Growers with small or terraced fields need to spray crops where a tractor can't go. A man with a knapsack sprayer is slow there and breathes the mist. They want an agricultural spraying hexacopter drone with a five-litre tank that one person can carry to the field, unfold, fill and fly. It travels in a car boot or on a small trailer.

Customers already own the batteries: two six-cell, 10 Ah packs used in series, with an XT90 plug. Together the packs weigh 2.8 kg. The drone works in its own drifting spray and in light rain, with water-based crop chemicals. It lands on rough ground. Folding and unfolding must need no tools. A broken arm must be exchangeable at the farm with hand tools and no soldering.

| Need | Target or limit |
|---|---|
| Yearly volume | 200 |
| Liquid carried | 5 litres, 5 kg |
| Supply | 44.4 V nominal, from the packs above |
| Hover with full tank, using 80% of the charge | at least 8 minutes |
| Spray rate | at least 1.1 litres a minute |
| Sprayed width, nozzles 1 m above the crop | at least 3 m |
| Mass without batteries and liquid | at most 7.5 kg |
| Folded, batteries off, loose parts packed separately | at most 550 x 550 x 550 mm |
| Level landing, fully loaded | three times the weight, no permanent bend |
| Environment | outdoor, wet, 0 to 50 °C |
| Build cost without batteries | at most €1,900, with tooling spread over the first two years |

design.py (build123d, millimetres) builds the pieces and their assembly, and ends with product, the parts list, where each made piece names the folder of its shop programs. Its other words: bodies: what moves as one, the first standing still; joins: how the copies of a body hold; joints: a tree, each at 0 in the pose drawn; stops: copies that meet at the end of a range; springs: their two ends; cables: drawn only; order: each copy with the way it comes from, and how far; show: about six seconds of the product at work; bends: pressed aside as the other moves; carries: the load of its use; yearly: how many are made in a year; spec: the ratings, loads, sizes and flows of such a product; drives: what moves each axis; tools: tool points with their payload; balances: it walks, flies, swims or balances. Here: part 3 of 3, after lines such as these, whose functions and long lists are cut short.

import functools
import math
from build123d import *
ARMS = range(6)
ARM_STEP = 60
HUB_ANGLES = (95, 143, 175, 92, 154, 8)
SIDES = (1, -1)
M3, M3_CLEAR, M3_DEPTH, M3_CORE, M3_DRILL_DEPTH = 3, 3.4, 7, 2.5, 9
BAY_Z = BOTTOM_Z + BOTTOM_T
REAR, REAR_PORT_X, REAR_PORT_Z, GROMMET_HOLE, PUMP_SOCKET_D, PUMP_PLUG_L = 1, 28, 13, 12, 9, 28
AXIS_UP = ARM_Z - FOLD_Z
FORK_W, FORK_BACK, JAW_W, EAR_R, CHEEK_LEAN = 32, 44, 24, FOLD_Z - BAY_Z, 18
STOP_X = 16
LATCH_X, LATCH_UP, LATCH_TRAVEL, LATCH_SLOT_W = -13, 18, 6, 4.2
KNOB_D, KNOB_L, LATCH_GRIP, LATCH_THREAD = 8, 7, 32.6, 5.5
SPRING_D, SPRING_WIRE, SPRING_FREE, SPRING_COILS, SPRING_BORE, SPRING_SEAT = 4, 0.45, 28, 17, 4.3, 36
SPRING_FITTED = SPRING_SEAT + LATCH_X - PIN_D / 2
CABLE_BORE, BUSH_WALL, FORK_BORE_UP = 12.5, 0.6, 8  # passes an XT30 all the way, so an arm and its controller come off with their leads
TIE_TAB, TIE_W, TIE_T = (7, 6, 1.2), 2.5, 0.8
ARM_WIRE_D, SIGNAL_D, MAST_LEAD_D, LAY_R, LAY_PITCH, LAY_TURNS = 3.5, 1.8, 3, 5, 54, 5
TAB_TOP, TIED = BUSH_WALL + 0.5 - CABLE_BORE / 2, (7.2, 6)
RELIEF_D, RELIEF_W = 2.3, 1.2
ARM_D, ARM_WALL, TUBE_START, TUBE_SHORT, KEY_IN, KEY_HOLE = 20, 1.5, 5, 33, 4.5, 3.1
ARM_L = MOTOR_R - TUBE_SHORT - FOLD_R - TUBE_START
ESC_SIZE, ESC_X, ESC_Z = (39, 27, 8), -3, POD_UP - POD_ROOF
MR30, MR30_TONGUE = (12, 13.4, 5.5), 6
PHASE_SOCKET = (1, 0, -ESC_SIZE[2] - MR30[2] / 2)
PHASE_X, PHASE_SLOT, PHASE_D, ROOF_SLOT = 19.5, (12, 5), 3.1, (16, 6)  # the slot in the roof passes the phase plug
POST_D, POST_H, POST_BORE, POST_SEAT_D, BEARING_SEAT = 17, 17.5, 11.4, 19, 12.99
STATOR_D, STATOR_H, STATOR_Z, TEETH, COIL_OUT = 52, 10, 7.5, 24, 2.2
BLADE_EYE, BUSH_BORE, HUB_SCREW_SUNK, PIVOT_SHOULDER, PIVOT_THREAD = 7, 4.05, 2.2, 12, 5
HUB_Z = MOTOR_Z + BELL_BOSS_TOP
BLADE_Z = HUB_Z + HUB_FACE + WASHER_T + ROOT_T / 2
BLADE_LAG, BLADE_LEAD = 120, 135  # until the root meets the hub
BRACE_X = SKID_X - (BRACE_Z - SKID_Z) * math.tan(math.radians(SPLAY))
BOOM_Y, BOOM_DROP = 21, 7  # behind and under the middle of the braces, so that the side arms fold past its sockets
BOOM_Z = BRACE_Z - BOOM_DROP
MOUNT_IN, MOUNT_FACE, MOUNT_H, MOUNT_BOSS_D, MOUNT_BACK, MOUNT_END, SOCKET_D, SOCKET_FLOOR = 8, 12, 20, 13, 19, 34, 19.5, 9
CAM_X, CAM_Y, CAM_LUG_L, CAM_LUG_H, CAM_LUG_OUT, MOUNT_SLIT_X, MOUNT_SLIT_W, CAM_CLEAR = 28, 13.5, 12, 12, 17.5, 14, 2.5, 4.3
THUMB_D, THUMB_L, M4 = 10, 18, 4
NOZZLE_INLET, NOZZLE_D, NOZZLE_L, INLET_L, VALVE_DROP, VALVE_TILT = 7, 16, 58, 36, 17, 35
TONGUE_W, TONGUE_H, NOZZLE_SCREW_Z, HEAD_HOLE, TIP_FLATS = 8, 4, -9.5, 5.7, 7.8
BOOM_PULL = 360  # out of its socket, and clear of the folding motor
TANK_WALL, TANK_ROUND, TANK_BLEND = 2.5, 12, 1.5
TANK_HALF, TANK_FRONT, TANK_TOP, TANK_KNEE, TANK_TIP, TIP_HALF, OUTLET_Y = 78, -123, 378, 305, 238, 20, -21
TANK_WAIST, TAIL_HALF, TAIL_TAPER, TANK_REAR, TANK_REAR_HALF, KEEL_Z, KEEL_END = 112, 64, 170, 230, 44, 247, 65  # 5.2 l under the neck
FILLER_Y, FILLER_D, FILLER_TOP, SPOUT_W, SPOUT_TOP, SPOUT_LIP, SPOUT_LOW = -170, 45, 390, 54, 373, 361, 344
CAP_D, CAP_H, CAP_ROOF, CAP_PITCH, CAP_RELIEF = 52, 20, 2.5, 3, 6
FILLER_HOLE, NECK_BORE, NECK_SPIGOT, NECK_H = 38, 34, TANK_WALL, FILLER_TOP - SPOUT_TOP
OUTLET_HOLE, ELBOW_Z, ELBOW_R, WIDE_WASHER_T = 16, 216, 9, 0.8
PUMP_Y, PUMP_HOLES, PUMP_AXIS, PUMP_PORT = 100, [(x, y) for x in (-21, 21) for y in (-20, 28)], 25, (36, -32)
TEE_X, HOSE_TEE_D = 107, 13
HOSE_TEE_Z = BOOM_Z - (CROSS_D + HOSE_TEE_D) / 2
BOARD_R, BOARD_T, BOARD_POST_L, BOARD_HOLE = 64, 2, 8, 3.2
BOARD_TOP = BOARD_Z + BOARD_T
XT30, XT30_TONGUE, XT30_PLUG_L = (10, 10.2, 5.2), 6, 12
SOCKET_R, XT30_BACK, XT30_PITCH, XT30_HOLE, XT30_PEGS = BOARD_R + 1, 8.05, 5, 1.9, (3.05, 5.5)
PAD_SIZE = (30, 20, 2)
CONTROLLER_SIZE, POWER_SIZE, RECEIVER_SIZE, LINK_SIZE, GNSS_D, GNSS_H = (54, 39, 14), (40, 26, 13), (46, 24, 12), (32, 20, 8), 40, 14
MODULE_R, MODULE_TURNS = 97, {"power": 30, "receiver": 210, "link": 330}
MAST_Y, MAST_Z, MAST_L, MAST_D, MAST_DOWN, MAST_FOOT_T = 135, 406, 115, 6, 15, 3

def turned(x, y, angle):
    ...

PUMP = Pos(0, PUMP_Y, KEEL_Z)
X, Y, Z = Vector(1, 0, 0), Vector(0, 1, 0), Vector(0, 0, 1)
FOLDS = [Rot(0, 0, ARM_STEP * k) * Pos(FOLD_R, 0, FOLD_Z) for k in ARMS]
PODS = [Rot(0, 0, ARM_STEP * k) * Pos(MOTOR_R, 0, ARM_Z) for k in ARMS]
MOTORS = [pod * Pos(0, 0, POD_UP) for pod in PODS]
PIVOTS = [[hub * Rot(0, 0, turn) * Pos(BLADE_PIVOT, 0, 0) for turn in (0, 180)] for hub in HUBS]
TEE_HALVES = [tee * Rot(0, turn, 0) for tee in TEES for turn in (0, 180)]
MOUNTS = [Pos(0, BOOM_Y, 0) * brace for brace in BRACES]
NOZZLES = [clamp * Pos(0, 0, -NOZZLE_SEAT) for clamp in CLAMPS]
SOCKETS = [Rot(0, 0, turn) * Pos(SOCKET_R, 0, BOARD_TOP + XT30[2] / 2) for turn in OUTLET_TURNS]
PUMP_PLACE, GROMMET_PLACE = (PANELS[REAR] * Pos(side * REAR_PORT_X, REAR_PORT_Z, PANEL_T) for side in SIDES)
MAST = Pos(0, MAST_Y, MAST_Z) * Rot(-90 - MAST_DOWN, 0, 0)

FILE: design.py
# ---------------------------------------------------------------- the product
def at(frame, x=0, y=0, z=0):
    return [round(v, 3) for v in (frame * Pos(x, y, z)).position]


def way(frame, x=0, y=0, z=0):
    return [round(v, 6) for v in ((frame * Pos(x, y, z)).position - frame.position).normalized()]


def one(piece, k=0):
    return f"{piece}-{k + 1}"


def some(piece, count, k=0):
    """The k-th lot of that many copies."""
    return [one(piece, count * k + i) for i in range(count)]


def locked(piece):
    return f"{piece}, thread lock"


def put(names, direction=None, travel=30):
    names = [names] if isinstance(names, str) else names
    return {"put": names, "from": list(direction), "travel": travel} if direction else {"put": names}


def made(folder, material, finish, **more):
    return {"folder": folder, "material": material, "finish": finish, **more}


def bought(name, finish, material, grams, **more):
    return {"bought": name, "finish": finish, "material": material, "grams": grams, **more}


def thread(male, d, pitch, start, end):
    return {"male": male, "d": d, "pitch": pitch, "from": [0, 0, start], "to": [0, 0, end]}


def lead(d, finish, *stations):
    """stations: body, frame, point and heading in that frame."""
    return {"d": d, "finish": finish, "through": [[body, at(frame, *point), way(frame, *heading)] for body, frame, point, heading in stations]}


def arc(body, frame, centre, radius, start, toward, angle):
    """Stations round a centre: start is the way to the first one, and toward the heading there."""
    steps = math.ceil(angle / 30)
    units = [turned(1, 0, angle * k / steps) for k in range(steps + 1)]
    return [(body, frame, Vector(centre) + (start * c + toward * s) * radius, toward * c - start * s) for c, s in units]


ALU, LAMINATE, NYLON, STEEL = "aluminium 6061-T6", "phenolic laminate", "PA6-GF30", "stainless steel 303"
BLACK, CARBON, PLASTIC, MILKY, BLUE, HOSE = "#1d2028 anodised", "#262a32 plastic", "#1c1e24 plastic", "#e3eaee plastic", "#2446c8 plastic", "#cdd8f2 plastic"
MOTOR = "frameless outrunner brushless motor 5210, 24N28P, N42SH magnets, 180 rpm/V, 44.4 V 700 W, sensorless"
NOZZLE = "spray nozzle with anti-drip diaphragm valve, strainer and 110-015 flat fan tip, 6 mm push-in"
PUMP_UNIT = "diaphragm pump with brushless motor, driver and push-in ports, 44.4 V 25 W, 1.3 l/min at 4 bar"
ELBOW = "push-in tank elbow 8 mm with strainer"
UP, DOWN, HERE = (0, 0, 1), (0, 0, -1), Location()
BOOMS, MOUNT_COPIES, MOUNT_SCREW = ("right boom", "left boom"), ("Boom mount right-1", "Boom mount left-1"), "Mount screw, nylon patch"
MAST_UNIT, PUMP_SOCKET = "folding GNSS mast 115 with thumb screw", "sealed panel socket M9, 5 poles, 125 V 3 A, with its nut"
FOLD_DOWN, FOLD_REST, SIDE_FOLD_DOWN = 90, 82, 83.5  # on the heel's lip; at rest on its buffer; the side arms on theirs, short of the skids and 495 across
ROTOR_RPM, PUMP_RPM, PEAK_THRUST = 6500, 3000, 44
LIQUID_CENTRE = [0, 46, 317]  # of 5 l; with it and the batteries, the rear rotors lift 7% more than the mean

pieces = {
    "Bottom plate": made("bottom_plate", LAMINATE, CARBON),
    "Frame plate": made("frame_plate", LAMINATE, CARBON),
    "Deck": made("deck", LAMINATE, "#3a3f4a plastic"),
    "Side panel": made("side_panel", LAMINATE, CARBON),
    "Rear panel": made("rear_panel", LAMINATE, CARBON),
    "Strap channel": made("strap_channel", LAMINATE, CARBON),
    "Inlet seal": made("inlet_seal", "rubber EPDM", "black rubber"),
    "Deck spacer": made("deck_spacer", "brass C360", "brass"),
    "Root fork": made("root_fork", ALU, BLACK),
    "Fold buffer": made("fold_buffer", "rubber NBR", "black rubber"),
    "Knuckle": made("knuckle", ALU, BLACK),
    "Fold pin": made("fold_pin", "alloy steel 42CrMo4", "nickel"),
    "Latch pin": made("latch_pin", "stainless steel 420", "blackened steel", threads=[thread(True, M3, 0.5, -LATCH_GRIP / 2 - RELIEF_W, -LATCH_GRIP / 2 - LATCH_THREAD)]),
    "Latch knob": made("latch_knob", ALU, BLACK, threads=[thread(False, M3, 0.5, 0, KNOB_L)]),
    "Latch spring": made("latch_spring", "stainless steel 304", "stainless steel"),
    "Arm tube": made("arm_tube", "aluminium 7075-T6", BLACK),
    "Motor pod": made("motor_pod", ALU, BLACK),
    "Pod cover": made("pod_cover", "aluminium 5052-H32", BLACK),
    "Motor base": made("motor_base", ALU, BLACK),

    "Motor bell": made("motor_bell", ALU, BLACK),
    "Motor shaft": made("motor_shaft", STEEL, "stainless steel"),
    "Bearing spacer": made("bearing_spacer", "brass C360", "brass"),
    "Propeller hub": made("propeller_hub", ALU, BLACK),
    "Hub plate": made("hub_plate", ALU, BLACK),
    "Propeller blade CCW": made("blade_ccw", NYLON, "#30333a plastic"),
    "Propeller blade CW": made("blade_cw", NYLON, "#30333a plastic"),
    "Leg hoop": made("leg_hoop", ALU, BLACK),
    "Hoop saddle": made("hoop_saddle", ALU, BLACK),
    "Saddle cap": made("saddle_cap", ALU, BLACK),
    "Tank post": made("tank_post", ALU, "#a01c34 anodised"),
    "Tee half": made("tee_half", NYLON, PLASTIC),
    "Skid": made("skid", ALU, BLACK),
    "Skid sleeve": made("skid_sleeve", "foam", "#2a2e38 rubber"),
    "Side brace": made("side_brace", ALU, BLACK),
    "Cross rod": made("cross_rod", "aluminium 7075-T6", BLACK),
    "Boom mount right": made("boom_mount_right", ALU, BLACK),
    "Boom mount left": made("boom_mount_left", ALU, BLACK),
    "Mount cap": made("mount_cap", ALU, BLACK),
    "Thumb nut": made("thumb_nut", ALU, BLACK),
    "Boom tube": made("boom_tube", ALU, BLACK),
    "Nozzle saddle": made("nozzle_saddle", ALU, BLACK),
    "Nozzle strap": made("nozzle_strap", ALU, BLACK),
    "Tank": made("tank", "HDPE", MILKY),
    "Filler neck": made("filler_neck", "HDPE", MILKY, threads=[thread(True, FILLER_D, CAP_PITCH, 0, NECK_H)]),
    "Filler cap": made("filler_cap", "HDPE", MILKY, threads=[thread(False, FILLER_D, CAP_PITCH, 0, CAP_H - CAP_ROOF - CAP_RELIEF)]),
    "Cap gasket": made("cap_gasket", "rubber FKM", "black rubber"),
    "Distribution board": made("distribution_board", "FR4", "black plastic"),
    "Foam pad": made("foam_pad", "foam", "dark grey rubber"),
    locked("Spacer screw"): {"bought": "ISO7380 M3x8", "finish": "blackened steel", "material": "stainless steel 304"},
    locked("Fork screw"): {"bought": "ISO7380 M3x8", "material": "stainless steel 304"},
    locked("Frame screw"): {"bought": "ISO10642 M3x10", "material": "stainless steel 304"},
    locked("Motor screw"): {"bought": "ISO10642 M3x8", "material": "stainless steel 304"},
    locked("Pinch screw"): {"bought": "ISO7380 M3x12", "finish": "blackened steel", "material": "stainless steel 304"},
    locked("Hub screw"): {"bought": "ISO7380 M3x10", "material": "stainless steel 304"},
    locked("Cover screw"): {"bought": "ISO7380 M3x6", "finish": "blackened steel", "material": "stainless steel 304"},
    locked("Strap screw"): {"bought": "ISO7380 M3x12", "material": "stainless steel 304"},
    locked("Key screw"): {"bought": "ISO4026 M3x5", "finish": "blackened steel", "material": "stainless steel 304"},
    MOUNT_SCREW: {"bought": "ISO7380 M3x18", "finish": "blackened steel", "material": "stainless steel 304"},
    locked("Saddle screw"): {"bought": "ISO7380 M3x12", "finish": "blackened steel", "material": "stainless steel 304"},
    "Nozzle screw": {"bought": "ISO4762 M3x8", "material": "stainless steel 304"},
    "Mast screw": {"bought": "ISO7380 M3x12", "material": "stainless steel 304"},
    "Boom pin": {"bought": "ISO2338 2x18", "material": "stainless steel 304"},
    "Pump insert": {"bought": "INSERT M3x6"},
    locked("Tank screw"): {"bought": "ISO7380 M3x6", "finish": "blackened steel", "material": "stainless steel 304"},
    locked("Hoop screw"): {"bought": "ISO7380 M3x25", "material": "stainless steel 304"},
    locked("Pump screw"): {"bought": "ISO7380 M3x8", "material": "stainless steel 304"},
    "Board screw": {"bought": "ISO7380 M3x18", "material": "stainless steel 304"},
    "Tee screw": {"bought": "TAPPING 2.9x9.5", "finish": "blackened steel", "material": "stainless steel 304"},
    **{nut: {"bought": "ISO10511 M3", "finish": "blackened steel", "material": "stainless steel 304"} for nut in ("Pivot nut", "Board nut", "Mast nut")},
    **{name: bought("wide washer 3.2 x 9 x 0.8", "blackened steel", "stainless steel 304", 0.35) for name in ("Tank washer", "Hoop washer")},
    "Pump washer": {"bought": "ISO7089 M3", "material": "stainless steel 304"},
    "Friction washer": {"bought": "NYLON M4"},
    "Fold pin clip": {"bought": "DIN6799 3.2", "material": "stainless steel 304"},
    "Shaft clip": {"bought": "DIN6799 4", "material": "stainless steel 304"},
    "Bearing outer ring": {"bought": "BEARING 686"},
    "Bearing inner ring": {"bought": "BEARING 686"},
    "Shaft shim": bought("shim ring 6 x 8 x 0.5", "stainless steel", "stainless steel 304", 0.1),
    "Pivot screw": bought("low-head shoulder screw 4 x 12, M3", "blackened steel", "stainless steel 304", 2, threads=[thread(True, M3, 0.5, -PIVOT_SHOULDER, -PIVOT_SHOULDER - PIVOT_THREAD)]),
    "Blade bush": bought("knurled bronze insert bush 4 x 7 x 6", "bronze", "phosphor bronze", 1.4),
    "Motor stator": bought(MOTOR, "copper", "electrical steel M270-35A", 125),
    "Magnet rotor": bought(MOTOR, "steel", "mild steel S235", 32),
    "Speed controller": bought("potted single-board sensorless speed controller (ESC), 12S 40 A, current limited, with MR30 socket", "#20304a plastic", "epoxy", 20),
    "Phase plug": bought("MR30 plug, 3 poles, 30 A peak", "#f0c020 plastic", "PA6", 2),
    "Battery strap": bought("hook-and-loop battery strap 20 x 500 with buckle", "#16181d rubber", "fabric", 12),
    "Cam lever": bought("quick-release cam lever, M4 x 28 stud", BLACK, ALU, 9, threads=[thread(True, M4, 0.7, -8, 2 - CAM_LUG_H - THUMB_L)]),
    "Nozzle body": bought(NOZZLE, PLASTIC, "acetal (POM)", 25, threads=[thread(False, M3, 0.5, TONGUE_H - 0.1, TONGUE_H - M3_DEPTH)]),
    "Valve diaphragm": bought(NOZZLE, "black rubber", "rubber FKM", 1),
    "Valve cap": bought(NOZZLE, PLASTIC, "acetal (POM)", 8),
    "Nozzle tip": bought(NOZZLE, "#0a9468 plastic", "acetal (POM)", 2),
    "Nozzle cap": bought(NOZZLE, "#0a9468 plastic", "acetal (POM)", 6),
    "Hose fitting": bought(NOZZLE, "nickel", "brass CW617N", 8),
    "Fitting collet": bought(NOZZLE, BLUE, "acetal (POM)", 1),
    "Vent valve": bought("umbrella check valve 12 mm, FKM, opens at 5 mbar", "white rubber", "rubber FKM", 0.2),
    "Outlet grommet": bought("tank grommet 16 x 10, FKM", "black rubber", "rubber FKM", 2),
    "Outlet elbow": bought(ELBOW, PLASTIC, "acetal (POM)", 9),
    "Elbow collet": bought(ELBOW, BLUE, "acetal (POM)", 1),
    "Pump housing": bought(PUMP_UNIT, PLASTIC, NYLON, 250),
    "Pump rotor": bought(PUMP_UNIT, "steel", "stainless steel 304", 80),
    "Hose tee": bought("push-in tee 6 mm with flow sensor, 5 V", PLASTIC, "acetal (POM)", 16),
    "Cable tie": bought("cable tie 2.5 x 100, black", PLASTIC, "PA6", 0.3),
    **{name: bought("cable tie 2.5 x 100, black", PLASTIC, "PA6", 0.1) for name in ("Lead tie", "Arm lead tie")},
    "Board post": bought("nylon spacer 3.2 x 6 x 8", "white plastic", "PA6", 0.2),
    "Battery socket": bought("XT90 male board connector, 90 A, 120 A peak", "#f0a030 plastic", "PA6", 12),
    "Board socket": bought("XT30PW-F board socket, 30 A peak", "#f0c020 plastic", "PA6", 2),
    "Lead plug": bought("XT30U-M plug, 30 A peak", "#f0c020 plastic", "PA6", 2),
    "Flight controller": bought("sprayer flight controller with gyroscopes, accelerometers and barometer, 5 V 3 W", "#8a8f98 paint", ALU, 55),
    "Power module": bought("power module, 12S to 5 V 3 A, with voltage sensing", BLACK, ALU, 30),
    "Radio receiver": bought("2.4 GHz radio receiver, S.BUS, 5 V 0.3 W", PLASTIC, "ABS", 13),
    "Satellite receiver": bought("GNSS receiver with compass, 5 V 0.5 W", "white plastic", "ABS", 28),
    "Link module": bought("Bluetooth settings link, 5 V 0.2 W", BLUE, "ABS", 7),
    "Mast foot": bought(MAST_UNIT, BLACK, ALU, 15),
    "Mast": bought(MAST_UNIT, BLACK, ALU, 16),
    "Pump socket": bought(PUMP_SOCKET, "nickel", "brass CW617N", 5, threads=[thread(True, PUMP_SOCKET_D, 0.5, 0, -9), thread(True, PUMP_SOCKET_D, 0.5, 2, 8)]),
    "Socket nut": bought(PUMP_SOCKET, "nickel", "brass CW617N", 1.3, threads=[thread(False, PUMP_SOCKET_D, 0.5, 0, 2.5)]),
    "Pump plug": bought("sealed cable plug M9, 5 poles, 125 V 3 A", PLASTIC, "PA6", 6, threads=[thread(False, PUMP_SOCKET_D, 0.5, 0, 6.5)]),
    "Fork bush": bought("flanged nylon cable bush 12.5 x 11.3 x 27.5 with tie tab", "black plastic", "PA6", 0.8),
    "Arm bush": bought("flanged nylon cable bush 12.5 x 11.3 x 9", "black plastic", "PA6", 0.3),
    "Pod bush": bought("flanged nylon cable bush 12.5 x 11.3 x 3.5", "black plastic", "PA6", 0.15),
    "Phase grommet": bought("oval cable grommet 12 x 5, silicone", "black rubber", "silicone", 0.2),
    "Tube plug": bought("ribbed tube plug 16 x 1", PLASTIC, "LDPE", 0.7),
    "Lead grommet": bought("slit cable grommet 12 x 3, EPDM", "black rubber", "rubber EPDM", 1),
}


def blades(k):
    return some("Propeller blade CW" if k % 2 else "Propeller blade CCW", 2, k // 2)


def nozzle(k):
    return [one(piece, k) for piece in ("Nozzle body", "Valve diaphragm", "Valve cap", "Nozzle tip", "Nozzle cap", "Hose fitting", "Fitting collet")]


def stowed(k):
    """The hub stands across the arm and both blades lie along it."""
    turn = (ARM_STEP * k + 90 - HUB_ANGLES[k] + 180) % 360 - 180
    return {f"rotor {k + 1}": turn, f"blade {k + 1}a": 90, f"blade {k + 1}b": -90}


bodies, joins, joints, stops, bends, springs, drives, cables, order = {"frame": ["Bottom plate-1"]}, [], [], [], [], [], [], [], []
PAD_SEATS = {"Flight controller-1": "Distribution board-1", "Power module-1": "Bottom plate-1", "Radio receiver-1": "Bottom plate-1", "Link module-1": "Bottom plate-1", "Satellite receiver-1": "Mast-1"}

# ---- arms
arm_steps = []
for k in ARMS:
    arm, rotor, latch, fold = (f"{name} {k + 1}" for name in ("arm", "rotor", "latch", "fold"))
    fork, knuckle, tube, pod, cover, esc, base, stator, shaft, bell, magnets, hub, plate, latch_pin = (one(piece, k) for piece in (
        "Root fork", "Knuckle", "Arm tube", "Motor pod", "Pod cover", "Speed controller", "Motor base", "Motor stator", "Motor shaft", "Motor bell",
        "Magnet rotor", "Propeller hub", "Hub plate", "Latch pin"))
    outer, inner, washers = some("Bearing outer ring", 2, k), some("Bearing inner ring", 2, k), some("Friction washer", 4, k)
    pinch, keys = ([one(locked(piece), k), one(locked(piece), k + len(ARMS))] for piece in ("Pinch screw", "Key screw"))
    motor_screws, cover_screws, hub_screws = some(locked("Motor screw"), 4, k), some(locked("Cover screw"), 2, k), some(locked("Hub screw"), 2, k)
    out, inward, left, right = way(FOLDS[k], 1), way(FOLDS[k], -1), way(FOLDS[k], 0, 1), way(FOLDS[k], 0, -1)
    fork_bush, knuckle_bush, pod_bush, grommet, plug, buffer = (one(piece, k) for piece in ("Fork bush", "Arm bush", "Pod bush", "Phase grommet", "Phase plug", "Fold buffer"))
    pad, bushes = one("Foam pad", len(PAD_SEATS) + k), some("Blade bush", 2, k)
    abeam = k % 3 == 0
    down = SIDE_FOLD_DOWN if abeam else FOLD_DOWN
    bodies[latch] = [latch_pin, one("Latch knob", k)]
    bodies[arm] = [knuckle, tube, pod, cover, pad, esc, plug, base, stator, knuckle_bush, pod_bush, grommet, *outer, *pinch, *keys, *motor_screws, *cover_screws]
    bodies[rotor] = [bell, shaft, magnets, one("Shaft clip", k), one("Shaft shim", k), one("Bearing spacer", k), *inner, hub, plate, *hub_screws, *washers, *some("Pivot screw", 2, k), *some("Pivot nut", 2, k)]
    joins += [[knuckle, tube, "clamp"], [pod, tube, "clamp"], [pad, cover, "glue"], [plug, esc, "press"], [stator, base, "glue"], [magnets, bell, "glue"], [shaft, bell, "press"]]
    joins.append([one("Latch knob", k), latch_pin, "glue"])  # screwed on with thread lock
    joins += [[inside, base, "press"] for inside in (*outer, grommet)] + [[fork_bush, fork, "glue"], [knuckle_bush, knuckle, "glue"], [pod_bush, pod, "glue"]]
    joins += [[one("Arm lead tie", k), fork_bush, "tie"], [buffer, MOUNT_COPIES[k // 3] if abeam else fork, "glue"]]
    bends.append([buffer, tube if abeam else knuckle])
    joints += [
        # The rising knuckle pushes the latch back until it snaps over the tail. To fold, the arm is lifted and both knobs are pinched inward.
        {"name": latch, "type": "slide", "on": "frame", "moves": latch, "at": at(FOLDS[k], LATCH_X, 0, LATCH_UP), "axis": inward, "range": [0, LATCH_TRAVEL]},
        {"name": fold, "type": "hinge", "on": "frame", "moves": arm, "at": at(FOLDS[k]), "axis": left, "range": [0, down], "holds_by": [latch_pin, knuckle],
         "after": {latch: LATCH_TRAVEL, **stowed(k), **({BOOMS[k // 3]: BOOM_PULL} if abeam else {})}},
        {"name": rotor, "type": "hinge", "on": arm, "moves": rotor, "at": at(MOTORS[k], 0, 0, POST_H / 2), "axis": UP},
    ]
    stops += [{"joint": latch, "at": 0, "between": [latch_pin, fork]}, {"joint": latch, "at": LATCH_TRAVEL, "between": [latch_pin, fork]}]
    stops += [{"joint": fold, "at": 0, "between": [knuckle, fork]}, {"joint": fold, "at": down, "between": [tube, buffer] if abeam else [knuckle, fork]}]
    springs.append({"copy": one("Latch spring", k), "from": ["frame", at(FOLDS[k], -SPRING_SEAT, 0, LATCH_UP)], "to": [latch, at(FOLDS[k], SPRING_FITTED - SPRING_SEAT, 0, LATCH_UP)]})
    drives.append({"joint": rotor, "by": [stator, magnets], "rated": 0.8, "peak": 1.3, "speed": ROTOR_RPM * 6})
    for i, blade in enumerate(blades(k)):
        name = f"blade {k + 1}{'ab'[i]}"
        bodies[name] = [blade, bushes[i]]
        joins.append([blade, bushes[i], "overmould"])
        joints.append({"name": name, "type": "hinge", "on": rotor, "moves": name, "at": at(PIVOTS[k][i], 0, 0, BLADE_Z - HUB_Z), "axis": UP,
                       "range": [-BLADE_LEAD, BLADE_LAG] if k % 2 else [-BLADE_LAG, BLADE_LEAD], "holds_by": [washers[2 * i + 1], blade]})
    arm_steps += [
        {"group": f"bell {k + 1}", "steps": [put(bell), put(shaft, UP), put(magnets, DOWN)]},
        {"group": f"motor {k + 1}", "steps": [put(base), put(grommet, UP), put([outer[0], inner[0]], DOWN), put(one("Bearing spacer", k), UP), put([outer[1], inner[1]], UP), put(stator, UP),
                                              put(f"@bell {k + 1}", UP, 40), put(one("Shaft shim", k), DOWN), put(one("Shaft clip", k), inward, 40)]},
        {"group": f"cover {k + 1}", "steps": [put(cover), put(pad, UP)]},
        {"group": f"knuckle {k + 1}", "steps": [put(knuckle), put(knuckle_bush, out, 40)]},
        {"group": arm, "steps": [put(pod), put(pod_bush, inward, 40), put(f"@motor {k + 1}", UP), put(motor_screws, DOWN), put(esc, DOWN), {"put": [plug], "path": [[(MR30_TONGUE + 1) * v for v in out], [0, 0, -20]]},
                                 put(f"@cover {k + 1}", DOWN), put(cover_screws, DOWN), put(tube, inward, 40), put(keys[1], UP), put(pinch[1], right),
                                 put(f"@knuckle {k + 1}", inward, 40), put(keys[0], DOWN), put(pinch[0], right)]},
        *([] if abeam else [put(buffer, out)]), put(fork_bush, inward, 40), put(one("Latch spring", k), out, 60), put(latch_pin, left, 50), put(one("Latch knob", k), right, 15),
        put(f"@{arm}", out, 40), put(one("Fold pin", k), left, 40), put(one("Fold pin clip", k), out, 15),
    ]

# ---- boom, pump and cap
# The side arms fold with the booms off. A boom comes out with its hose, once its lever is opened and the hose is let out of the push-in tee.
for k, (boom, mount) in enumerate(zip(BOOMS, MOUNT_COPIES)):
    tube = one("Boom tube", k)
    bodies[boom] = [tube, *(one(piece, k) for piece in ("Boom pin", "Tube plug", "Nozzle saddle", "Nozzle strap", "Nozzle screw")), *some(locked("Strap screw"), 2, k), *nozzle(k)]
    joins += [[one(piece, k), tube, how] for piece, how in (("Nozzle saddle", "clamp"), ("Nozzle strap", "clamp"), ("Tube plug", "press"), ("Boom pin", "press"))] + [["Cross rod-1", mount, "glue"]]
    joints.append({"name": boom, "type": "slide", "on": "frame", "moves": boom, "at": at(MOUNTS[k], CAM_X, 0, -BOOM_DROP), "axis": way(MOUNTS[k], 1), "range": [0, BOOM_PULL], "comes_out": True, "holds_by": [mount, tube]})
    stops.append({"joint": boom, "at": 0, "between": [tube, mount]})
bodies["pump rotor"] = ["Pump rotor-1"]
joints.append({"name": "pump", "type": "hinge", "on": "frame", "moves": "pump rotor", "at": at(PUMP, 0, 10, -PUMP_AXIS), "axis": way(PUMP, 0, 1)})
drives.append({"joint": "pump", "by": ["Pump housing-1", "Pump rotor-1"], "rated": 0.06, "peak": 0.12, "speed": PUMP_RPM * 6})
bodies["cap"] = ["Filler cap-1", "Cap gasket-1", "Vent valve-1"]
joins.append(["Vent valve-1", "Filler cap-1", "snap"])
joints.append({"name": "cap", "type": "screw", "on": "frame", "moves": "cap", "at": [0, FILLER_Y, FILLER_TOP], "axis": UP, "pitch": CAP_PITCH, "range": [0, 360 * NECK_H / CAP_PITCH],
               "comes_out": True, "holds_by": ["Cap gasket-1", "Filler neck-1"]})

# ---- landing gear, tank and avionics
bodies["mast"] = ["Mast-1", "Satellite receiver-1", one("Foam pad", len(PAD_SEATS) - 1)]
joints.append({"name": "mast", "type": "hinge", "on": "frame", "moves": "mast", "at": at(MAST), "axis": [1, 0, 0], "range": [0, 90 + MAST_DOWN], "holds_by": ["Mast foot-1", "Mast-1"]})
for i in range(4):
    hoop = one("Leg hoop", i % 2)
    joins += [[half, tube, "clamp"] for half in some("Tee half", 2, i) for tube in (hoop, one("Skid", i // 2))]
    joins += [[half, tube, "clamp"] for half in some("Tee half", 2, i + 4) for tube in (hoop, one("Side brace", i // 2))]
    joins += [[one(piece, i), one("Leg hoop", i // 2), "clamp"] for piece in ("Hoop saddle", "Saddle cap")]
    joins += [[one("Skid sleeve", i), one("Skid", i // 2), "press"], [one("Pump insert", i), "Tank-1", "press"]]  # the foam is stretched on, and the insert is set hot
joins += [["Filler neck-1", "Tank-1", "weld"], ["Outlet grommet-1", "Tank-1", "snap"], ["Outlet elbow-1", "Outlet grommet-1", "press"], ["Lead grommet-1", "Rear panel-1", "snap"], ["Battery socket-1", "Distribution board-1", "solder"]]
joins += [[strap, "Deck-1", "tie"] for strap in some("Battery strap", 2)]  # looped through two slots and closed by hook and loop
joins += [[tie, held, "tie"] for tie in some("Cable tie", 2) for held in ("Cross rod-1", "Hose tee-1")]
joins += [[panel, "Bottom plate-1", "glue"] for panel in (*some("Side panel", 5), "Rear panel-1")] + [[under, "Deck-1", "glue"] for under in (*some("Strap channel", 2), "Inlet seal-1")]
for i in range(len(SOCKETS)):
    joins += [[one("Board socket", i), "Distribution board-1", "solder"], [one("Lead plug", i), one("Board socket", i), "press"]]  # plugged in by hand, and held by its sprung contacts
for i, (module, seat) in enumerate(PAD_SEATS.items()):
    joins += [[module, one("Foam pad", i), "glue"], [one("Foam pad", i), seat, "glue"]]


def tee_steps(i):
    halves = (2 * i, 2 * i + 1)
    return [put(one(piece, h), way(TEE_HALVES[h], 0, 0, 1), 20) for piece in ("Tee half", "Tee screw") for h in halves]


order += [
    put("Bottom plate-1"), put(some("Root fork", 6), UP), put(some(locked("Fork screw"), 24), DOWN), put(some("Deck spacer", 6), UP, 40), put(some(locked("Spacer screw"), 6), DOWN),
    {"group": "rear panel", "steps": [put("Rear panel-1"), put("Lead grommet-1", Y), put("Pump socket-1", Y), put("Socket nut-1", -Y)]},
    put("@rear panel", UP, 40), put(some("Side panel", 5), UP, 40), *arm_steps,
    put(some("Hoop washer", 4), UP, 40), put(some(locked("Hoop screw"), 4), UP, 40), put(some("Hoop saddle", 4), DOWN, 40), put(some("Leg hoop", 2), DOWN, 40), put(some("Saddle cap", 4), DOWN),
    put(some("Tank post", 4), DOWN), put(some(locked("Saddle screw"), 4), DOWN),
    {"group": "board", "steps": [put("Distribution board-1"), put(["Battery socket-1", *some("Board socket", len(SOCKETS))], UP)]},
    put(some("Board screw", 5), DOWN), put(some("Board post", 5), UP), put("@board", UP, 40), put(some("Board nut", 5), UP),
    *(put(one("Lead plug", i), way(socket, 1), 8) for i, socket in enumerate(SOCKETS)), {"put": some("Arm lead tie", 6), "in_place": "tied"},
    put(some("Foam pad", 4), UP), put(list(PAD_SEATS)[:4], UP),
    {"group": "mast", "steps": [put(["Mast foot-1", "Mast-1"]), put("Foam pad-5", way(MAST, 0, 0, 1)), put("Satellite receiver-1", way(MAST, 0, 0, 1))]},
    {"put": ["@mast"], "path": [[0, 0, -3], [0, 50, 0]]}, put(some("Mast screw", 2), DOWN), put(some("Mast nut", 2), UP), {"put": ["Lead tie-1"], "in_place": "tied"},
    put("Frame plate-1", UP), put(some(locked("Frame screw"), 24), UP),
    {"group": "deck", "steps": [put("Deck-1"), put("Inlet seal-1", UP), {"put": some("Battery strap", 2), "in_place": "threaded"}, put(some("Strap channel", 2), DOWN)]},
    put("@deck", UP), put(some(locked("Spacer screw"), 6, 1), UP),
    put(some("Side brace", 2), DOWN, 60), *(step for i in range(4, 8) for step in tee_steps(i)),
    put(some("Skid", 2), DOWN), *(step for i in range(4) for step in tee_steps(i)),
    put(some("Skid sleeve", 4)[0::2], Y, 100), put(some("Skid sleeve", 4)[1::2], -Y, 100),
    {"group": "tank", "steps": [put("Tank-1"), put("Filler neck-1", UP), put("Outlet grommet-1", DOWN), put(["Outlet elbow-1", "Elbow collet-1"], DOWN), put(some("Pump insert", 4), DOWN),
                                put(["Pump housing-1", "Pump rotor-1"], DOWN), put(some("Pump washer", 4), DOWN), put(some(locked("Pump screw"), 4), DOWN)]},
    put("@tank", DOWN, 200), put(some("Tank washer", 4), DOWN, 15), put(some(locked("Tank screw"), 4), DOWN, 15), put("Pump plug-1", Y),
    {"group": "cap", "steps": [put("Filler cap-1"), put(["Cap gasket-1", "Vent valve-1"], DOWN)]}, put("@cap", UP, 25),
    {"group": "cross bar", "steps": [put("Cross rod-1"), put(MOUNT_COPIES[0], X), put(MOUNT_COPIES[1], -X), put("Fold buffer-1", X), put("Fold buffer-4", -X),
                                     put(some("Cam lever", 2), UP), put(some("Thumb nut", 2), DOWN), put("Hose tee-1", DOWN), {"put": some("Cable tie", 2), "in_place": "tied"}]},
    put("@cross bar", DOWN, 60),
]
for k, boom in enumerate(BOOMS):
    from_the_side = [[0, 0, 25], [SIDES[k] * 100, 0, 0]]
    order += [{"put": [one("Mount cap", k)], "path": from_the_side}, {"put": some(MOUNT_SCREW, 2, k), "path": from_the_side},
              {"group": boom, "steps": [put(one("Nozzle saddle", k)), put(nozzle(k), DOWN), put(one("Nozzle screw", k), UP), put(one("Boom tube", k), UP), put(one("Nozzle strap", k), UP),
                                        put(some(locked("Strap screw"), 2, k), UP), put(one("Tube plug", k), way(MOUNTS[k], 1)), put(one("Boom pin", k), Y)]},
              put(f"@{boom}", way(MOUNTS[k], 1), 40)]
for k in ARMS:
    washers = some("Friction washer", 4, k)
    order += [{"group": f"moulded {blade}", "steps": [put(bush), put(blade, UP)]} for blade, bush in zip(blades(k), some("Blade bush", 2, k))]
    order += [{"group": f"propeller {k + 1}", "steps": [put(one("Propeller hub", k)), put(washers[0::2], UP), *(put(f"@moulded {blade}", UP) for blade in blades(k)), put(washers[1::2], UP),
                                                        put(one("Hub plate", k), UP), put(some("Pivot screw", 2, k), UP), put(some("Pivot nut", 2, k), DOWN)]},
              put(f"@propeller {k + 1}", UP), put(some(locked("Hub screw"), 2, k), UP)]

# Supply rails
#   44.4 V, 42 A in hover and 115 A for seconds at full thrust: two 6S 10 Ah packs in series, strapped on the deck by the user, through their anti-spark plug and the XT90 battery socket to the distribution board.
#   44.4 V, 7 A an arm in hover and 19 A at most, fused at 30 A: board socket, lead plug and two 14 AWG wires through fork, knuckle and tube to the 40 A speed controller; three phase wires from its plug to the stator.
#     The controller holds its supply to 19 A (700 W at the shaft, 44 N at 6500 rpm) and its phases to 25 A (1.3 N m, up to 5100 rpm).
#   44.4 V, 0.6 A, fused at 2 A: board socket 8, the pump socket in the rear panel, its plug and a five-core lead to the pump's driver.
#   44.4 V, 0.3 A, fused at 2 A: board socket 7 to the power module, which gives 5 V 3 A and the battery voltage to the flight controller.
#   5 V, 0.3 A: from the flight controller to radio receiver, satellite receiver, link module and flow sensor, each in its signal lead; the sensor's branches from the pump's.
# Signals: a throttle lead to each speed controller and one to the pump. The motors have no encoder or brake.
# Stop: the radio disarms all drives, and the controllers cut out without a signal; pulling the battery plug isolates them.
PLUG_END = SOCKET_R + XT30_PLUG_L
PLUG_Z = BOARD_TOP + XT30[2] / 2
PORT_Z = BOARD_TOP + PAD_SIZE[2] + CONTROLLER_SIZE[2] / 2
AHEAD, BACK = (1, 0, 0), (-1, 0, 0)
ESC_NEAR = ESC_X - ESC_SIZE[0] / 2


def port(turn):
    """How far the flight controller's wall is from the centre, in that direction."""
    return min(size / 2 / max(abs(v), 1e-6) for size, v in zip(CONTROLLER_SIZE, turned(1, 0, turn)))


def through_arm(k, y, z, phase):
    """Tie, fork, knuckle, tube and pod. In the tube the three leads lie in a loose twist, which gives 35 mm; folding takes 13 to 18."""
    arm, tied, start = f"arm {k + 1}", FORK_BORE_UP + TAB_TOP + ARM_WIRE_D / 2 + z, TUBE_START + (ARM_L - LAY_TURNS * LAY_PITCH) / 2
    twist = [(arm, FOLDS[k] * Pos(start + LAY_PITCH * turn / 360, 0, AXIS_UP) * Rot(phase + turn, 0, 0), (0, LAY_R, 0), (LAY_PITCH, 0, math.tau * LAY_R)) for turn in range(0, 360 * LAY_TURNS + 1, 120)]
    return [("frame", FOLDS[k], (-FORK_BACK - TIE_TAB[0] / 2, y, tied), AHEAD), ("frame", FOLDS[k], (-STOP_X - 4, y, FORK_BORE_UP + z), AHEAD), (arm, FOLDS[k], (TUBE_START, y, AXIS_UP + z), AHEAD),
            *twist, (arm, PODS[k], (-TUBE_SHORT, y, z - 1), AHEAD), (arm, PODS[k], (ESC_NEAR, y, z - 1), AHEAD)]


for k in ARMS:
    arm, ray = f"arm {k + 1}", Rot(0, 0, ARM_STEP * k)
    for side, colour in zip(SIDES, ("red rubber", "black rubber")):
        cables.append(lead(ARM_WIRE_D, colour, ("frame", ray, (PLUG_END, -side * XT30_PITCH / 2, PLUG_Z), AHEAD), *through_arm(k, -side * 1.8, 0, 90 + side * 120)))
    cables.append(lead(SIGNAL_D, "white rubber", ("frame", ray, (port(ARM_STEP * k), 0, PORT_Z), AHEAD), ("frame", ray, (SOCKET_R, 0, PORT_Z), AHEAD), *through_arm(k, 0, 2, 90)))
    plug_end, plug_z = ESC_X + PHASE_SOCKET[0] + MR30[0], ESC_Z + PHASE_SOCKET[2]
    for y, colour in zip((-PHASE_D, 0, PHASE_D), ("yellow rubber", "blue rubber", "orange rubber")):
        cables.append(lead(PHASE_D, colour, *arc(arm, PODS[k], (plug_end, y, plug_z + PHASE_X - plug_end), PHASE_X - plug_end, -Z, X, 90), (arm, MOTORS[k], (PHASE_X, y, STATOR_Z - COIL_OUT), UP)))

POWER_RAY = Rot(0, 0, MODULE_TURNS["power"])
cables.append(lead(3, "red rubber", ("frame", POWER_RAY, (PLUG_END, 0, PLUG_Z), AHEAD), ("frame", POWER_RAY, (MODULE_R - POWER_SIZE[1] / 2, 0, PLUG_Z), AHEAD)))
for name, size in (("power", POWER_SIZE), ("receiver", RECEIVER_SIZE), ("link", LINK_SIZE)):
    ray, y = Rot(0, 0, MODULE_TURNS[name]), 9 * (name == "power")
    cables.append(lead(2.4, "black rubber", ("frame", ray, (port(MODULE_TURNS[name]), 0, PORT_Z), AHEAD), ("frame", ray, (BOARD_R - 8, y, PORT_Z), AHEAD),
                       ("frame", ray, (MODULE_R - size[1] / 2, y, BAY_Z + PAD_SIZE[2] + size[2] - 3), AHEAD)))

PUMP_BACK, TEE_Y = 48, BOOM_Y + 28
cables += [
    lead(3.4, "black rubber", ("frame", HERE, (0, PLUG_END, PLUG_Z), Y), ("frame", PUMP_PLACE, (-1.7, 0, -9), UP)),
    lead(2.4, "white rubber", ("frame", HERE, (-8, CONTROLLER_SIZE[1] / 2, PORT_Z), Y), ("frame", HERE, (-8, PLUG_END - 6, PORT_Z), Y), ("frame", PUMP_PLACE, (1.7, 0, -9), UP)),
    lead(4.5, "black rubber", ("frame", PUMP_PLACE, (0, 0, 2 + PUMP_PLUG_L), UP), *arc("frame", HERE, (-REAR_PORT_X, TANK_REAR - TANK_ROUND, TANK_TOP - TANK_ROUND), TANK_ROUND + 4, Z, Y, 90),
         ("frame", HERE, (-10, TANK_REAR + 4, KEEL_Z + 15), DOWN), ("frame", PUMP, (-4, PUMP_BACK, -PUMP_AXIS), -Y)),
    lead(3, "black rubber", *arc("frame", PUMP, (25, PUMP_BACK, -PUMP_AXIS), 15, -X, Y, 180), ("frame", HERE, (92, 78, 238), (1, -1.2, 0.05)), ("frame", HERE, (TEE_X, BOOM_Y + 14, HOSE_TEE_Z + 8), DOWN)),
    lead(MAST_LEAD_D, "black rubber", ("frame", HERE, (8, CONTROLLER_SIZE[1] / 2, PORT_Z), Y), ("frame", HERE, (8, SOCKET_R, PORT_Z), Y), ("frame", GROMMET_PLACE, (0, 0, -8), UP), ("frame", GROMMET_PLACE, (0, 0, 3), UP),
         ("frame", HERE, (REAR_PORT_X - 6, MAST_Y + 16, MAST_Z + 9), (-1, 1, 0)), ("mast", MAST, (MAST_D / 2 + MAST_LEAD_D / 2, 0, 45), UP), ("mast", MAST, (MAST_D / 2 + MAST_LEAD_D / 2, 0, MAST_L - 50), UP),
         *arc("mast", MAST, (GNSS_D / 2, 0, MAST_L - 3), 11, X, Z, 90)),
    lead(8, HOSE, ("frame", HERE, (-22, OUTLET_Y, ELBOW_Z), BACK), ("frame", HERE, (-78, -8, BOOM_Z - 8), (-1, 0.75, -0.05)), ("frame", HERE, (-99, BOOM_Y, BOOM_Z - 8.5), (-0.35, 1, 0.15)),
         *arc("frame", HERE, (-72, 44, ELBOW_Z + 5), 31, -X, Y, 90)[1:], ("frame", PUMP, (-PUMP_PORT[0], PUMP_PORT[1], -PUMP_AXIS), AHEAD)),
    lead(6, HOSE, ("frame", PUMP, (*PUMP_PORT, -PUMP_AXIS), AHEAD), *arc("frame", HERE, (TEE_X - 32, TEE_Y, HOSE_TEE_Z), 32, Y, X, 90)[1:]),
    lead(6, HOSE, (BOOMS[0], HERE, (TEE_X + 21, BOOM_Y, HOSE_TEE_Z), AHEAD), (BOOMS[0], HERE, (BRACE_X - MOUNT_IN, BOOM_Y, BOOM_Z - 13), (1, 0, -0.4)), (BOOMS[0], HERE, (170, BOOM_Y, BOOM_Z - 19), (1, 0, -0.1)),
         (BOOMS[0], HERE, (330, BOOM_Y, BOOM_Z - 27), AHEAD), (BOOMS[0], NOZZLES[0], (-INLET_L - 17, 0, -NOZZLE_INLET), AHEAD)),
    lead(6, HOSE, (BOOMS[1], HERE, (TEE_X - 21, BOOM_Y, HOSE_TEE_Z), BACK), (BOOMS[1], HERE, (0, BOOM_Y, HOSE_TEE_Z - 4), (-1, 0, -0.07)), (BOOMS[1], HERE, (-330, BOOM_Y, BOOM_Z - 29), BACK),
         (BOOMS[1], NOZZLES[1], (-INLET_L - 17, 0, -NOZZLE_INLET), AHEAD)),
]

SPIN = {f"rotor {k + 1}": (-1) ** k * 2160 for k in ARMS}
STOW = {name: value + SPIN.get(name, 0) for k in ARMS for name, value in stowed(k).items()}

product = {
    "name": "Agricultural spraying hexacopter drone, 5 litres",
    "yearly": 200,
    "pieces": pieces,
    "bodies": bodies,
    "joins": joins,
    "joints": joints,
    "stops": stops,
    "bends": bends,
    "springs": springs,
    "drives": drives,
    "tools": [{"on": "Tank-1", "at": LIQUID_CENTRE, "payload_kg": 5}],
    "balances": True,
    "cables": cables,
    "order": order,
    "carries": [{"on": ["Tank-1"], "newtons": 50}, {"on": ["Deck-1"], "newtons": 30}],
    "show": [
        {"move": {"mast": 90 + MAST_DOWN}, "seconds": 0.6},
        {"move": {**SPIN, "pump": 1440}, "seconds": 3, "steady": True},
        {"move": {**STOW, "mast": 0}, "seconds": 1},
        {"move": {**{f"latch {k + 1}": LATCH_TRAVEL for k in ARMS}, **{boom: BOOM_PULL for boom in BOOMS}}, "seconds": 0.8},
        {"move": {f"fold {k + 1}": FOLD_REST if k % 3 else SIDE_FOLD_DOWN for k in ARMS}, "seconds": 1.6},
    ],
    "spec": {
        "grams": 6500,
        "volts": 44.4,
        "watts": 2000,  # in hover with a full tank
        "use": "outdoor, wet",
        "celsius": [0, 50],
        "rpm": ROTOR_RPM,
        # From the filler to the pump, and on to the anti-drip valve of each nozzle; the liquid is water with crop chemicals
        "flows": [{"of": "water", "bar": 0, "in": [0, FILLER_Y, SPOUT_TOP], "out": at(PUMP, 4 - PUMP_PORT[0], PUMP_PORT[1], -PUMP_AXIS), "bore": 4},
                  *({"of": "water", "bar": 4, "in": at(PUMP, PUMP_PORT[0] - 4, PUMP_PORT[1], -PUMP_AXIS), "out": at(body, -10, 0, -NOZZLE_INLET), "bore": 3} for body in NOZZLES)],
        "loads": [{"on": "Motor pod-1", "newtons": PEAK_THRUST, "way": UP, "at": at(MOTORS[0])}],
    },
}
